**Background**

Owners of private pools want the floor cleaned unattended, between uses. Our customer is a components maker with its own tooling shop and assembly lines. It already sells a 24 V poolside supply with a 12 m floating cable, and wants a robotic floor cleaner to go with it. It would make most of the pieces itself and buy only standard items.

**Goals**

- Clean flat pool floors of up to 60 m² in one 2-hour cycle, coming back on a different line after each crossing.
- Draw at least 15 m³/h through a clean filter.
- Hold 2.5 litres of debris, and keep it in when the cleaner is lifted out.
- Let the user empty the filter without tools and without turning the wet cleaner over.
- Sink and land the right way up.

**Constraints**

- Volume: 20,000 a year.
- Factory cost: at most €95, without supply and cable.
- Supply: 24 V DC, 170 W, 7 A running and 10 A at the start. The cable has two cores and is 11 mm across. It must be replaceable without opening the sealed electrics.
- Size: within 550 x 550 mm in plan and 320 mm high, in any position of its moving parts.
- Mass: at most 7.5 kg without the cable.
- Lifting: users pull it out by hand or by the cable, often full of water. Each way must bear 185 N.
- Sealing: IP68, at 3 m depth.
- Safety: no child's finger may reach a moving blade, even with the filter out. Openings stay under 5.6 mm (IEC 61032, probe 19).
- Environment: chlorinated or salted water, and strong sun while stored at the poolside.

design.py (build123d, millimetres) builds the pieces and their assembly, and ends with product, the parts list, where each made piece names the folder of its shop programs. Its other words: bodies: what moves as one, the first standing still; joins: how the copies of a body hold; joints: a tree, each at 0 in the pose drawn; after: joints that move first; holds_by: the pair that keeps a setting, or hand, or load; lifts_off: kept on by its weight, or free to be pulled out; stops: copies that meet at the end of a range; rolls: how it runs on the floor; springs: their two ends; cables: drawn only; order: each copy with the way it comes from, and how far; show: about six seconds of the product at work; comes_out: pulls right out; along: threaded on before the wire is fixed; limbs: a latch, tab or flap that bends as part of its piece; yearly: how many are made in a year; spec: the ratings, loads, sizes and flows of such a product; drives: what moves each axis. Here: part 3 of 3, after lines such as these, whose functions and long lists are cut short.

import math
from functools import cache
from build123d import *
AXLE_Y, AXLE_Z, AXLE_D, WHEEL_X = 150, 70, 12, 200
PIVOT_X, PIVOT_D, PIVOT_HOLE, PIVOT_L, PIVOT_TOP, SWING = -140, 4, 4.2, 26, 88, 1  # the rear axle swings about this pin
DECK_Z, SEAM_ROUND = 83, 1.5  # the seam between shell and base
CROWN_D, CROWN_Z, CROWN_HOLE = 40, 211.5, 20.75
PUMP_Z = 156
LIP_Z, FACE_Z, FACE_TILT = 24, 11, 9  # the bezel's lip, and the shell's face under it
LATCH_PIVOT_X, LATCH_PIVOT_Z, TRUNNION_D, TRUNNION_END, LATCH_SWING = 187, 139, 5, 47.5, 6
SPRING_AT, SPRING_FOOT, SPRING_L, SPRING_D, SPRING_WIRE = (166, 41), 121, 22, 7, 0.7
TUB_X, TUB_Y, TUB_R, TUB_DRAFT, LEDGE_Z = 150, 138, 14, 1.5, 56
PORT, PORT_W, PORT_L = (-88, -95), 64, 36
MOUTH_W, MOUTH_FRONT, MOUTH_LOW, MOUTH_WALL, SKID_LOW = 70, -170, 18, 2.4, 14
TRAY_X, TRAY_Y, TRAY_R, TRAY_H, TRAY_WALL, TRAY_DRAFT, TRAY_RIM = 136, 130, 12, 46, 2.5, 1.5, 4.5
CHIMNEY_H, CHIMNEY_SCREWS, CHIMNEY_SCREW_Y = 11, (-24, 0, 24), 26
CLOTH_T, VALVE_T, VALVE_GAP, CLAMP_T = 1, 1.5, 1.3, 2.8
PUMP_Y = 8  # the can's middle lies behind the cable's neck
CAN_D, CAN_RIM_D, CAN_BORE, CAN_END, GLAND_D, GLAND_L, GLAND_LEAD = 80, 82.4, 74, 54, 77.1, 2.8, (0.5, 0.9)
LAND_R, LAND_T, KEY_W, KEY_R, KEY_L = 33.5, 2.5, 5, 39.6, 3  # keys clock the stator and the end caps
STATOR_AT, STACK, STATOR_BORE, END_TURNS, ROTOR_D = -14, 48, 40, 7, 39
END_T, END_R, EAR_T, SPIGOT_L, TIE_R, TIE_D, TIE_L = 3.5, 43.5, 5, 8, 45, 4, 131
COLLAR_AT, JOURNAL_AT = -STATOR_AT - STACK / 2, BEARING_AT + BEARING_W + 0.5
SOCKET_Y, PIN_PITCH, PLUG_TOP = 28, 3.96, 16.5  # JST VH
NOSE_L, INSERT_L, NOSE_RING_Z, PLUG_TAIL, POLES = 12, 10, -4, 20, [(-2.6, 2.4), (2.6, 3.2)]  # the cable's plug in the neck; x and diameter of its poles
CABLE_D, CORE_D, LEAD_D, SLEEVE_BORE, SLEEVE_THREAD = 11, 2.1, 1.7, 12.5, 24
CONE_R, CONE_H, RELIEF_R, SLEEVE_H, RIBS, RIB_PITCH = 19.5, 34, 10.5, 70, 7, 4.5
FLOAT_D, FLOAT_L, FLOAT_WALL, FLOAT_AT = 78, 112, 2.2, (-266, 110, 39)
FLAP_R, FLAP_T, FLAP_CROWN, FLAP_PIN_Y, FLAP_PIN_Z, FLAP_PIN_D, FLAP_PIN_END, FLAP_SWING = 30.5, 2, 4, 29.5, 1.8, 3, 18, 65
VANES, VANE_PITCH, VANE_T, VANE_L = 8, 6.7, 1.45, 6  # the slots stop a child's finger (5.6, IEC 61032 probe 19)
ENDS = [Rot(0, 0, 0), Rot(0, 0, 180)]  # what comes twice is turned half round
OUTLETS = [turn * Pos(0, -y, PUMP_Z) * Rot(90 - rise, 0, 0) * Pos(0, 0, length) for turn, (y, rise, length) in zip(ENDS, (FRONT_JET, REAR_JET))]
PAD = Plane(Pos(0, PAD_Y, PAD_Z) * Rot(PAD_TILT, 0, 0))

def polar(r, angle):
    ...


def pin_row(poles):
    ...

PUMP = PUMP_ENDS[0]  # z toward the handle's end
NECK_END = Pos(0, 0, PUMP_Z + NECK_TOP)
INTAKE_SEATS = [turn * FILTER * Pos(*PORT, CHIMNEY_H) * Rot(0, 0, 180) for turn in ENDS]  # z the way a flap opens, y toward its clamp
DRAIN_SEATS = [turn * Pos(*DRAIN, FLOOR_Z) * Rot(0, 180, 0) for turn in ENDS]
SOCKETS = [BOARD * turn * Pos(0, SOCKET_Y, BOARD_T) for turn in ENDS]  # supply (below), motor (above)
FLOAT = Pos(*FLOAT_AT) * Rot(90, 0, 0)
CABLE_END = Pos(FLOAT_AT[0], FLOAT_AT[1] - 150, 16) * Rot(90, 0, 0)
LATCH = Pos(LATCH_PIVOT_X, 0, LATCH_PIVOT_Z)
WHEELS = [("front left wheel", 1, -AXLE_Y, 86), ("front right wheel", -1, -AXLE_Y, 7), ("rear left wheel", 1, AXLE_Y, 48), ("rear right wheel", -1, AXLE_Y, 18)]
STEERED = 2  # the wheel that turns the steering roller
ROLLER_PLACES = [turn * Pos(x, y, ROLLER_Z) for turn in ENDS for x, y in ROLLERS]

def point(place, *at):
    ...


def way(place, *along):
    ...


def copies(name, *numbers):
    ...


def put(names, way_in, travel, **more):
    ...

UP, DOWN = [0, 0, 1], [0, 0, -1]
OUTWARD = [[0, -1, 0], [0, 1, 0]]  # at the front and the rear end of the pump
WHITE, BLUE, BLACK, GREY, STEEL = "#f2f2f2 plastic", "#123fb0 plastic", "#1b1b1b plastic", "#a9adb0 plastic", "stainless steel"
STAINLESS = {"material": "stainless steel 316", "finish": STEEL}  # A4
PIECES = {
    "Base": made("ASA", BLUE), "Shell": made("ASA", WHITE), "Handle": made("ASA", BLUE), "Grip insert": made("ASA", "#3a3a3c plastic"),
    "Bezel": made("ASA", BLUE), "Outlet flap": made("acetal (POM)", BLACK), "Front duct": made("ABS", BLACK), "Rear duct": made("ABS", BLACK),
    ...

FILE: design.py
for name, piece in PIECES.items():
    piece["folder"] = name.lower().replace(" ", "_")
# Both propellers load the shaft: 0.21 N m each at 0.09 bar, and 0.05 N m for seals and oil
MOTOR = f"frameless brushless motor {CAN_BORE} x {STACK}, 24 V 150 W, 2800 rpm, 0.5 N m"
PIECES |= {
    "Drain flap": dict(PIECES["Intake flap"]),  # the suction holds it shut; it lets the water out when the robot is lifted
    "Stator": {"bought": MOTOR, "material": "electrical steel M400-50A", "finish": "copper", "grams": 1200},
    "Rotor": {"bought": MOTOR, "material": "mild steel S235", "finish": "blackened steel", "grams": 390},
    "Bearing inner ring": {"bought": "BEARING 6900"}, "Bearing outer ring": {"bought": "BEARING 6900"},
    "Shaft seal": {"bought": "shaft seal 8 x 16 x 4 NBR, stainless spring", "material": "rubber NBR", "finish": "black rubber", "grams": 1.5},
    "Can O-ring": {"bought": "ORING 74x2", "material": "rubber NBR"}, "Filler O-ring": {"bought": "ORING 4x1", "material": "rubber NBR"},
    "Plug O-ring": {"bought": "ORING 11x2", "material": "rubber EPDM"},
    **{name: {"bought": f"JST VH {part}, 10 A", "material": "PA6", "finish": WHITE, "grams": 1} for name, part in {
        "Supply socket": "header B2P-VH", "Motor socket": "header B3P-VH", "Supply plug": "plug VHR-2N", "Motor plug": "plug VHR-3N"}.items()},
    "Cable plug": {"bought": "keyed two-pole twist-lock plug, 30 V 10 A", "material": "PVC", "finish": BLACK, "grams": 40},
    "Pump plug": {"bought": "keyed two-pole IP68 plug with moulded strain relief, 30 V 10 A, 400 N pull", "material": "PVC", "finish": BLACK, "grams": 8},
    "Pump socket": {"bought": "keyed two-pole IP68 socket insert with leads, 30 V 10 A", "material": "PBT-GF30", "finish": BLACK, "grams": 4},
    "Propeller washer": {"bought": "large washer 4.3 x 12 x 1, ISO 7093, A4", **STAINLESS, "grams": 0.8},
    "Pivot pin": {"bought": f"grooved pin {PIVOT_D} x {PIVOT_L}, ISO 8741, A4", **STAINLESS, "grams": 2.6},
    **{name: {"bought": size, **STAINLESS} for name, size in {
        "Axle washer": "ISO7089 M12", "Axle clip": "DIN6799 10", "Tie rod": f"ROD M4x{TIE_L}", "Tie nut": "ISO10511 M4",
        "Propeller nut": "ISO10511 M4", "Filler screw": "TAPPING 4.2x9.5", "Mouth screw": "TAPPING 4.2x16",
        "Handle screw": "TAPPING 4.2x16", "Cradle screw": "TAPPING 4.2x16", "Roller screw": "TAPPING 3.5x13", "Bezel screw": "TAPPING 3.5x13",
        "Latch screw": "TAPPING 4.2x9.5", "Flap screw": "TAPPING 3.5x13", "Board screw": "TAPPING 2.9x9.5", "Shroud screw": "TAPPING 2.9x9.5"}.items()},
}

COVER = ["Shell-1", "Handle-1", "Grip insert-1", "Front duct-1", "Rear duct-1", "Motor can-1", "Pump socket-1", "Pump plug-1", "Plug O-ring-1", "Cable sleeve-1", "Stator-1",
         "Driver board-1", "Supply socket-1", "Motor socket-1", "Supply plug-1", "Motor plug-1", "Front shroud-1", "Rear shroud-1", "Motor cradle-1",
         *copies("Board screw", 1, 2, 3, 4), *copies("Shroud screw", *range(1, 9)), *copies("Tie nut", *range(1, 9)), *copies("Latch screw", *range(1, 9)),
         *[c for name in ("Handle screw", "Bumper", "Latch spring", "Bezel", "Bearing outer ring", "End cap", "Buoyancy block", "Can O-ring", "Filler O-ring", "Filler screw") for c in copies(name, 1, 2)],
         *[c for name in ("Latch keeper", "Shaft seal", "Bezel screw", "Tie rod", "Cradle screw") for c in copies(name, 1, 2, 3, 4)]]
LATCHES, FLAPS, VALVES = ("left latch", "right latch"), ("front flap", "rear flap"), ("front intake", "rear intake")
DRAINS, BUSHES = ("front drain", "rear drain"), ["Bush-1", "Bush-2", "Steering roller-1", "Bush-3"]
LATCHES_OPEN, LIFT = dict.fromkeys(LATCHES, LATCH_SWING), 160

MOTOR_STEPS = [
    {"put": ["Motor can-1"]}, put("Pump socket-1", UP, 30), put("Stator-1", OUTWARD[0], 85),
    {"group": "armature", "steps": [{"put": ["Shaft-1"]}, put("Rotor-1", OUTWARD[0], 110),
                                    *(put([f"Bearing inner ring-{k + 1}", f"Bearing outer ring-{k + 1}"], OUTWARD[k], 50) for k in (0, 1))]},
    put("@armature", OUTWARD[0], 160),
    {"group": "front cap", "steps": [{"put": ["End cap-1"]}, put("Shaft seal-1", OUTWARD[0], 15), put("Shaft seal-2", OUTWARD[0], 15), put("Can O-ring-1", OUTWARD[1], 15)]},
    {"group": "rear cap", "steps": [{"put": ["End cap-2"]}, put("Shaft seal-3", OUTWARD[1], 15), put("Shaft seal-4", OUTWARD[1], 15), put("Can O-ring-2", OUTWARD[0], 15),
                                    {"group": "driver", "steps": [{"put": ["Driver board-1"]}, put(["Supply socket-1", "Motor socket-1"], OUTWARD[0], 10)]},
                                    put("@driver", OUTWARD[0], 15), put(copies("Board screw", 1, 2, 3, 4), OUTWARD[0], 15), put(["Supply plug-1", "Motor plug-1"], OUTWARD[0], 15)]},
    put("@front cap", OUTWARD[0], 55), put("@rear cap", OUTWARD[1], 75),  # the wires' slack lets both plugs go in while this cap stands 60 off the can
    put(copies("Tie rod", 1, 2, 3, 4), OUTWARD[0], TIE_L), put(copies("Tie nut", 1, 2, 3, 4), OUTWARD[0], 15), put(copies("Tie nut", 5, 6, 7, 8), OUTWARD[1], 15),
    *(put(f"{name}-{k + 1}", OUTWARD[k], 25) for k in (0, 1) for name in ("Filler O-ring", "Filler screw", "Propeller", "Propeller washer", "Propeller nut")),
    put("Front shroud-1", OUTWARD[0], 30), put(copies("Shroud screw", 1, 2, 3, 4), OUTWARD[0], 30),
    put("Rear shroud-1", OUTWARD[1], 30), put(copies("Shroud screw", 5, 6, 7, 8), OUTWARD[1], 60),
]
COVER_STEPS = [
    {"put": ["Shell-1"]},
    {"group": "handle", "steps": [{"put": ["Handle-1"]}, put("Grip insert-1", way(PAD.location, 0, 0, -1), 45)]},
    put("@handle", way(PAD.location), 20), put(copies("Handle screw", 1, 2), way(PAD.location, 0, 0, -1), 20),
    put(copies("Latch spring", 1, 2), DOWN, 70), put(copies("Latch", 1, 2), DOWN, 80),
    put(copies("Latch keeper", 1, 2, 3, 4), DOWN, 60), put(copies("Latch screw", *range(1, 9)), DOWN, 60), put("Bumper-1", [1, 0, 0], 15), put("Bumper-2", [-1, 0, 0], 15),
    *(step for k, (outlet, duct) in enumerate(zip(OUTLETS, ("Front duct-1", "Rear duct-1"))) for step in (
        put(f"Bezel-{k + 1}", way(outlet), 30), put(f"Outlet flap-{k + 1}", way(outlet, 0, 0, -1), 30),
        {"put": [duct], "path": [way(outlet, 0, 0, -1), way(outlet, 0, -16, -30)]},
        put(copies("Bezel screw", 2 * k + 1, 2 * k + 2), way(outlet, 0, 0, -1), 20))),
    {"group": "pump", "steps": MOTOR_STEPS}, put("@pump", DOWN, 190),
    put("Motor cradle-1", DOWN, 100), put(copies("Cradle screw", 1, 2, 3, 4), DOWN, 85), put(copies("Buoyancy block", 1, 2), DOWN, 120),
    {"group": "plug", "steps": [{"put": ["Pump plug-1"]}, put("Plug O-ring-1", DOWN, 12)]}, put("@plug", UP, 20), put("Cable sleeve-1", UP, 50),
]
FILTER_STEPS = [
    {"put": ["Filter tray-1"]}, {"put": ["Side cloth-1"], "path": [[-5, 0, 0], [0, 0, 50]]}, {"put": ["Side cloth-2"], "path": [[5, 0, 0], [0, 0, 50]]},
    put(copies("Intake flap", 1, 2), UP, 45), put(copies("Flap clamp", 1, 2), UP, 45), put(copies("Flap screw", *range(1, 7)), UP, 50),
    {"group": "lid", "steps": [{"put": ["Top cloth-1"]}, put("Filter lid-1", UP, 25)]}, put("@lid", UP, 25),
]
BASE_STEPS = [
    {"put": ["Base-1"]}, put(copies("Intake mouth", 1, 2), DOWN, 45), put(copies("Mouth screw", 1, 2), DOWN, 20),
    put(copies("Drain flap", 1, 2), DOWN, 15), put(copies("Flap clamp", 3, 4), DOWN, 15), put(copies("Flap screw", *range(7, 13)), DOWN, 20),
    *(step for n, place in enumerate(ROLLER_PLACES, 1) for step in (
        {"group": f"roller {n}", "steps": [{"put": [f"Roller pin-{n}"]}, put(f"Roller-{n}", way(place, 1, 0, 0), 15)]}, put(f"@roller {n}", DOWN, 35))),
    put(copies("Roller screw", 1, 2, 3, 4), DOWN, 20), put(copies("Axle", 1, 2), [1, 0, 0], 380), put(["Pivot pin-1", "Steering pin-1"], UP, 35),
    *(step for n, (name, side, *_) in enumerate(WHEELS, 1) for step in (
        put(BUSHES[n - 1], [side, 0, 0], 60),
        {"group": name, "steps": [{"put": [f"Wheel-{n}"]}, put(f"Tyre-{n}", [side, 0, 0], 30)]}, put(f"@{name}", [side, 0, 0], 50),
        put(f"Axle washer-{n}", [side, 0, 0], 15), {"put": [f"Axle clip-{n}"], "path": [[0, -16, 0], [15 * side, 0, 0]]}, put(f"Hub cap-{n}", [side, 0, 0], 30))),
]

# Electrics. One rail: 24 V DC, which the driver holds to 7 A running and 10 A at the start, from the poolside supply, a cabinet of its own that is left out.
# It holds the 2 h and 3 h timer and the stop button, which cuts the rail and with it the only drive.
# Keyed twist-lock plug -> floating cable, 2 x 1.5 mm2 with an aramid cord -> float -> pump plug -> pump socket -> two cores of 1.5 mm2 -> J1 of the driver board:
# 10 A fuse, a FET that blocks a reversed supply, and 5 V, 20 mA for its controller.
# Three half bridges with buffered gates -> J2 -> three ETFE leads of 1 mm2 -> stator. Commutation by back-EMF and a shunt: no brake, encoder, sensor or fan.
# The can is filled to 75% through the filler screws with silicone oil, which carries the heat to the water round it; the air above it keeps the rise
# to 0.2 bar at 30 K. At each end one seal faces the oil and one the pool, with grease between. Oil and grease are left out
CORE_Z, CORE_BEND, LAND_Y = PUMP_Z + CAN_BORE / 2 - 2.6, 8.2, PUMP_Y - COLLAR_AT + LAND_T
LEAD_Y = PUMP_Y - COLLAR_AT + END_TURNS + 1.1
SLEEVE_TOP, AWAY = CROWN_Z + SLEEVE_H, [-0.6, 0.8, 0]


def slack(y, *spots):
    """A wire's half turn round the shaft, through (radius, angle) spots."""
    return [["cover", point(PUMP, *polar(r, a), PUMP_Y - y), way(PUMP, *polar(1, a - 90), 0)] for r, a in spots]


CABLES = [
    *({"d": CABLE_D, "finish": "#dcdedd rubber", "through": length} for length in (  # to the float and on to the plug; 1 m of the 12
        [["cover", point(NECK_END, 0, 0, PLUG_TAIL), UP], ["cover", [0, 0, SLEEVE_TOP], UP], ["cover", [-42, 56, SLEEVE_TOP + 55], AWAY], ["base", [-186, 248, 130], [-0.25, 0.3, -0.92]],
         ["base", point(FLOAT, 0, 0, -FLOAT_L / 2 - 12), OUTWARD[0]], ["base", point(FLOAT), OUTWARD[0]]],
        [["base", point(FLOAT), OUTWARD[0]], ["base", point(FLOAT, 0, 0, FLOAT_L / 2 + 12), OUTWARD[0]], ["base", point(CABLE_END), OUTWARD[0]]])),
    *({"d": CORE_D, "finish": colour, "through": [["cover", point(NECK_END, -0.6 * x, -3, -NOSE_L - INSERT_L), DOWN], ["cover", [-0.6 * x, -3, CORE_Z + CORE_BEND], DOWN],
                                                  ["cover", [-0.6 * x, CORE_BEND - 3, CORE_Z], OUTWARD[1]], ["cover", [-0.6 * x, LAND_Y, CORE_Z], OUTWARD[1]],
                                                  *slack(LAND_Y + CORE_BEND, *spots), ["cover", point(SOCKETS[0], x, y, PLUG_TOP), OUTWARD[1]]]}
      for (x, y), colour, spots in zip(pin_row(2), ("red plastic", "black plastic"), (((31.5, 69), (26.5, 0), (26.5, -69)), ((34.6, 79), (34.6, 0), (29, -78))))),
    *({"d": LEAD_D, "finish": colour, "through": [*slack(LEAD_Y, (21.5 + 1.9 * k, 270), (25 + 2.5 * k, 180), (28 + 2.4 * k, 124 - 10 * k)), ["cover", point(SOCKETS[1], x, y, PLUG_TOP), OUTWARD[1]]]}
      for k, ((x, y), colour) in enumerate(zip(pin_row(3), ("yellow plastic", "green plastic", "blue plastic")))),
]

product = {
    "name": "Jet-driven robotic pool cleaner",
    "yearly": 20000,
    "pieces": PIECES,
    "bodies": {
        "base": ["Base-1"],  # and the float and plug, which in use trail on the cable
        "rear axle": ["Axle-2", "Bush-3", *copies("Axle washer", 3, 4), *copies("Axle clip", 3, 4)],
        **{name: [f"Wheel-{n}", f"Tyre-{n}", f"Hub cap-{n}"] + ["Steering roller-1"] * (n == STEERED + 1) for n, (name, *_) in enumerate(WHEELS, 1)},
        **{f"roller {n}": [f"Roller-{n}"] for n in (1, 2, 3, 4)},
        "filter": ["Filter tray-1", "Filter lid-1", "Top cloth-1", *[c for name in ("Side cloth", "Intake flap", "Flap clamp") for c in copies(name, 1, 2)], *copies("Flap screw", *range(1, 7))],
        "cover": COVER,
        "pump shaft": ["Shaft-1", "Rotor-1", *[c for name in ("Bearing inner ring", "Propeller", "Propeller washer", "Propeller nut") for c in copies(name, 1, 2)]],
        **{name: [f"Latch-{n}"] for n, name in enumerate(LATCHES, 1)},
        **{name: [f"Outlet flap-{n}"] for n, name in enumerate(FLAPS, 1)},
    },
    "joins": [
        ["Pivot pin-1", "Base-1", "press"], ["Steering pin-1", "Base-1", "snap"],
        ["Grip insert-1", "Handle-1", "weld"],  # ultrasonic, on its three pegs
        *[[f"Tyre-{n}", f"Wheel-{n}", "snap"] for n in (1, 2, 3, 4)],
        *[[f"Hub cap-{n}", f"Wheel-{n}", "snap"] for n in (1, 2, 3, 4)],
        ["Filter lid-1", "Filter tray-1", "snap"], ["Top cloth-1", "Filter lid-1", "weld"],
        ["Pump socket-1", "Motor can-1", "glue"], ["Stator-1", "Motor can-1", "glue"], ["Rotor-1", "Shaft-1", "glue"], ["Float half-1", "Float half-2", "weld"],
        *[[f"Grommet-{n}", f"Float half-{n}", "press"] for n in (1, 2)],
        *[[f"Shaft seal-{n}", f"End cap-{(n + 1) // 2}", "press"] for n in (1, 2, 3, 4)],
        *[join for end in ("Supply", "Motor") for join in ([f"{end} socket-1", "Driver board-1", "solder"], [f"{end} plug-1", f"{end} socket-1", "snap"])],
        *[join for n in (1, 2) for join in ([f"Side cloth-{n}", "Filter tray-1", "weld"], [f"Bumper-{n}", "Shell-1", "snap"],
                                            [f"Bearing inner ring-{n}", "Shaft-1", "press"], [f"Buoyancy block-{n}", "Shell-1", "press"])],
    ],

    "joints": [
        {"name": "steer", "type": "hinge", "on": "base", "moves": "rear axle", "at": [PIVOT_X, AXLE_Y, AXLE_Z], "axis": UP, "range": [0, SWING], "holds_by": "load"},  # the steering roller drives it to the stop that trails
        *[{"name": name, "type": "hinge", "on": "rear axle" if y > 0 else "base", "moves": name, "at": [side * WHEEL_X, y, AXLE_Z], "axis": [1, 0, 0]} for name, side, y, *_ in WHEELS],
        *[{"name": f"roller {n}", "type": "hinge", "on": "base", "moves": f"roller {n}", "at": point(place), "axis": [1, 0, 0]} for n, place in enumerate(ROLLER_PLACES, 1)],
        {"name": "cover", "type": "slide", "on": "base", "moves": "cover", "at": [0, 0, DECK_Z], "axis": UP, "range": [0, LIFT], "after": LATCHES_OPEN, "comes_out": True, "lifts_off": True},
        {"name": "filter", "type": "slide", "on": "base", "moves": "filter", "at": [0, 0, LEDGE_Z], "axis": UP, "range": [0, 60], "after": {**LATCHES_OPEN, "cover": LIFT}, "comes_out": True, "lifts_off": True},
        {"name": "pump", "type": "hinge", "on": "cover", "moves": "pump shaft", "at": [0, 0, PUMP_Z], "axis": [0, 1, 0]},  # turning forward, both propellers push the water to the front outlet
        *[{"name": name, "type": "hinge", "on": "cover", "moves": name, "at": point(turn * LATCH), "axis": way(turn, 0, 1, 0), "range": [0, LATCH_SWING]} for name, turn in zip(LATCHES, ENDS)],
        *[{"name": name, "type": "hinge", "on": "cover", "moves": name, "at": point(outlet, 0, FLAP_PIN_Y, FLAP_PIN_Z), "axis": way(outlet, -1, 0, 0), "range": [0, FLAP_SWING], "holds_by": "load"}
          for name, outlet in zip(FLAPS, OUTLETS)],
    ],
    "limbs": [{"name": name, "of": f"{piece}-{n}", "box": [[-40, -30, -1], [40, CHIMNEY_SCREW_Y - 5, 3]], "range": [0, swing],
               "at": point(seat, 0, CHIMNEY_SCREW_Y - 5, VALVE_T / 2), "axis": way(seat, -1, 0, 0)}
              for piece, names, seats, swing in (("Intake flap", VALVES, INTAKE_SEATS, 45), ("Drain flap", DRAINS, DRAIN_SEATS, 40)) for n, (name, seat) in enumerate(zip(names, seats), 1)],
    "stops": [{"joint": "steer", "at": SWING, "between": ["Axle-2", "Steering pin-1"]},
              *[{"joint": name, "at": at, "between": [f"Latch-{n}", "Shell-1"]} for n, name in enumerate(LATCHES, 1) for at in (0, LATCH_SWING)]],
    "springs": [{"copy": f"Latch spring-{n}", "from": [name, point(turn, *SPRING_AT, SPRING_FOOT)], "to": ["cover", point(turn, *SPRING_AT, SPRING_FOOT + SPRING_L)]}
                for n, (name, turn) in enumerate(zip(LATCHES, ENDS), 1)],
    "drives": [{"joint": "pump", "by": ["Stator-1", "Rotor-1"], "rated": 0.5, "peak": 0.7, "speed": 16800}],
    "rolls": {"along": [0, 1, 0], "wheels": [[name, f"Tyre-{n}"] for n, (name, *_) in enumerate(WHEELS, 1)]},
    "cables": CABLES,
    "order": [*BASE_STEPS, {"group": "filter", "steps": FILTER_STEPS}, put("@filter", UP, 60),
              {"group": "cover", "steps": COVER_STEPS}, put("@cover", UP, 70),
              {"group": "float", "steps": [{"put": ["Float half-1"]}, put("Float half-2", OUTWARD[1], 10), put("Grommet-1", OUTWARD[0], 15), put("Grommet-2", OUTWARD[1], 15)]},
              put("@float", [-1, 0, 0], 20), put("Cable plug-1", [-1, 0, 0], 20)],  # float and sleeve are threaded on before the plugs are moulded; the cable is a spare of its own
    "show": [
        {"move": {"pump": 360, "front flap": 60, **dict.fromkeys(VALVES, 40)}, "seconds": 0.5},
        {"move": {"pump": 2160, "roll": 330}, "seconds": 1.5, "steady": True},
        {"move": {"front flap": 0}, "seconds": 0.4},
        {"move": {"pump": 1800, "rear flap": 60}, "seconds": 0.4},
        {"move": {"pump": 0, "roll": 0, "steer": SWING}, "seconds": 1.5, "steady": True},
        {"move": {"rear flap": 0, **dict.fromkeys(VALVES, 0), **LATCHES_OPEN}, "seconds": 0.5},
        {"move": {"cover": LIFT}, "seconds": 1},
        {"move": {"filter": 60}, "seconds": 0.7},
    ],
    "spec": {"grams": 6600,
             "volts": 24, "watts": 170, "ip": 68,
             "loads": [{"on": "Handle-1", "newtons": 185, "way": UP},  # lifted from the pool with 12 litres in it, before they drain
                       {"on": "Pump plug-1", "newtons": 185, "way": UP}],  # the same, hauled by its cable
             "flows": [{"of": "water", "bar": 0.09, "in": start, "out": end, "open": valve, "bore": bore} for start, end, valve, bore in (  # to the felt, and on from it between the vanes
                 ([PORT[0], PORT[1] - 25, MOUTH_LOW + 4], [0, 0, LEDGE_Z + TRAY_H / 2], {"front intake": 45}, 20),
                 ([0, -90, LEDGE_Z + TRAY_H + 16], point(OUTLETS[0], 0, -12, LIP_Z - 4), {"front flap": FLAP_SWING}, VANE_PITCH - VANE_T))]},
}
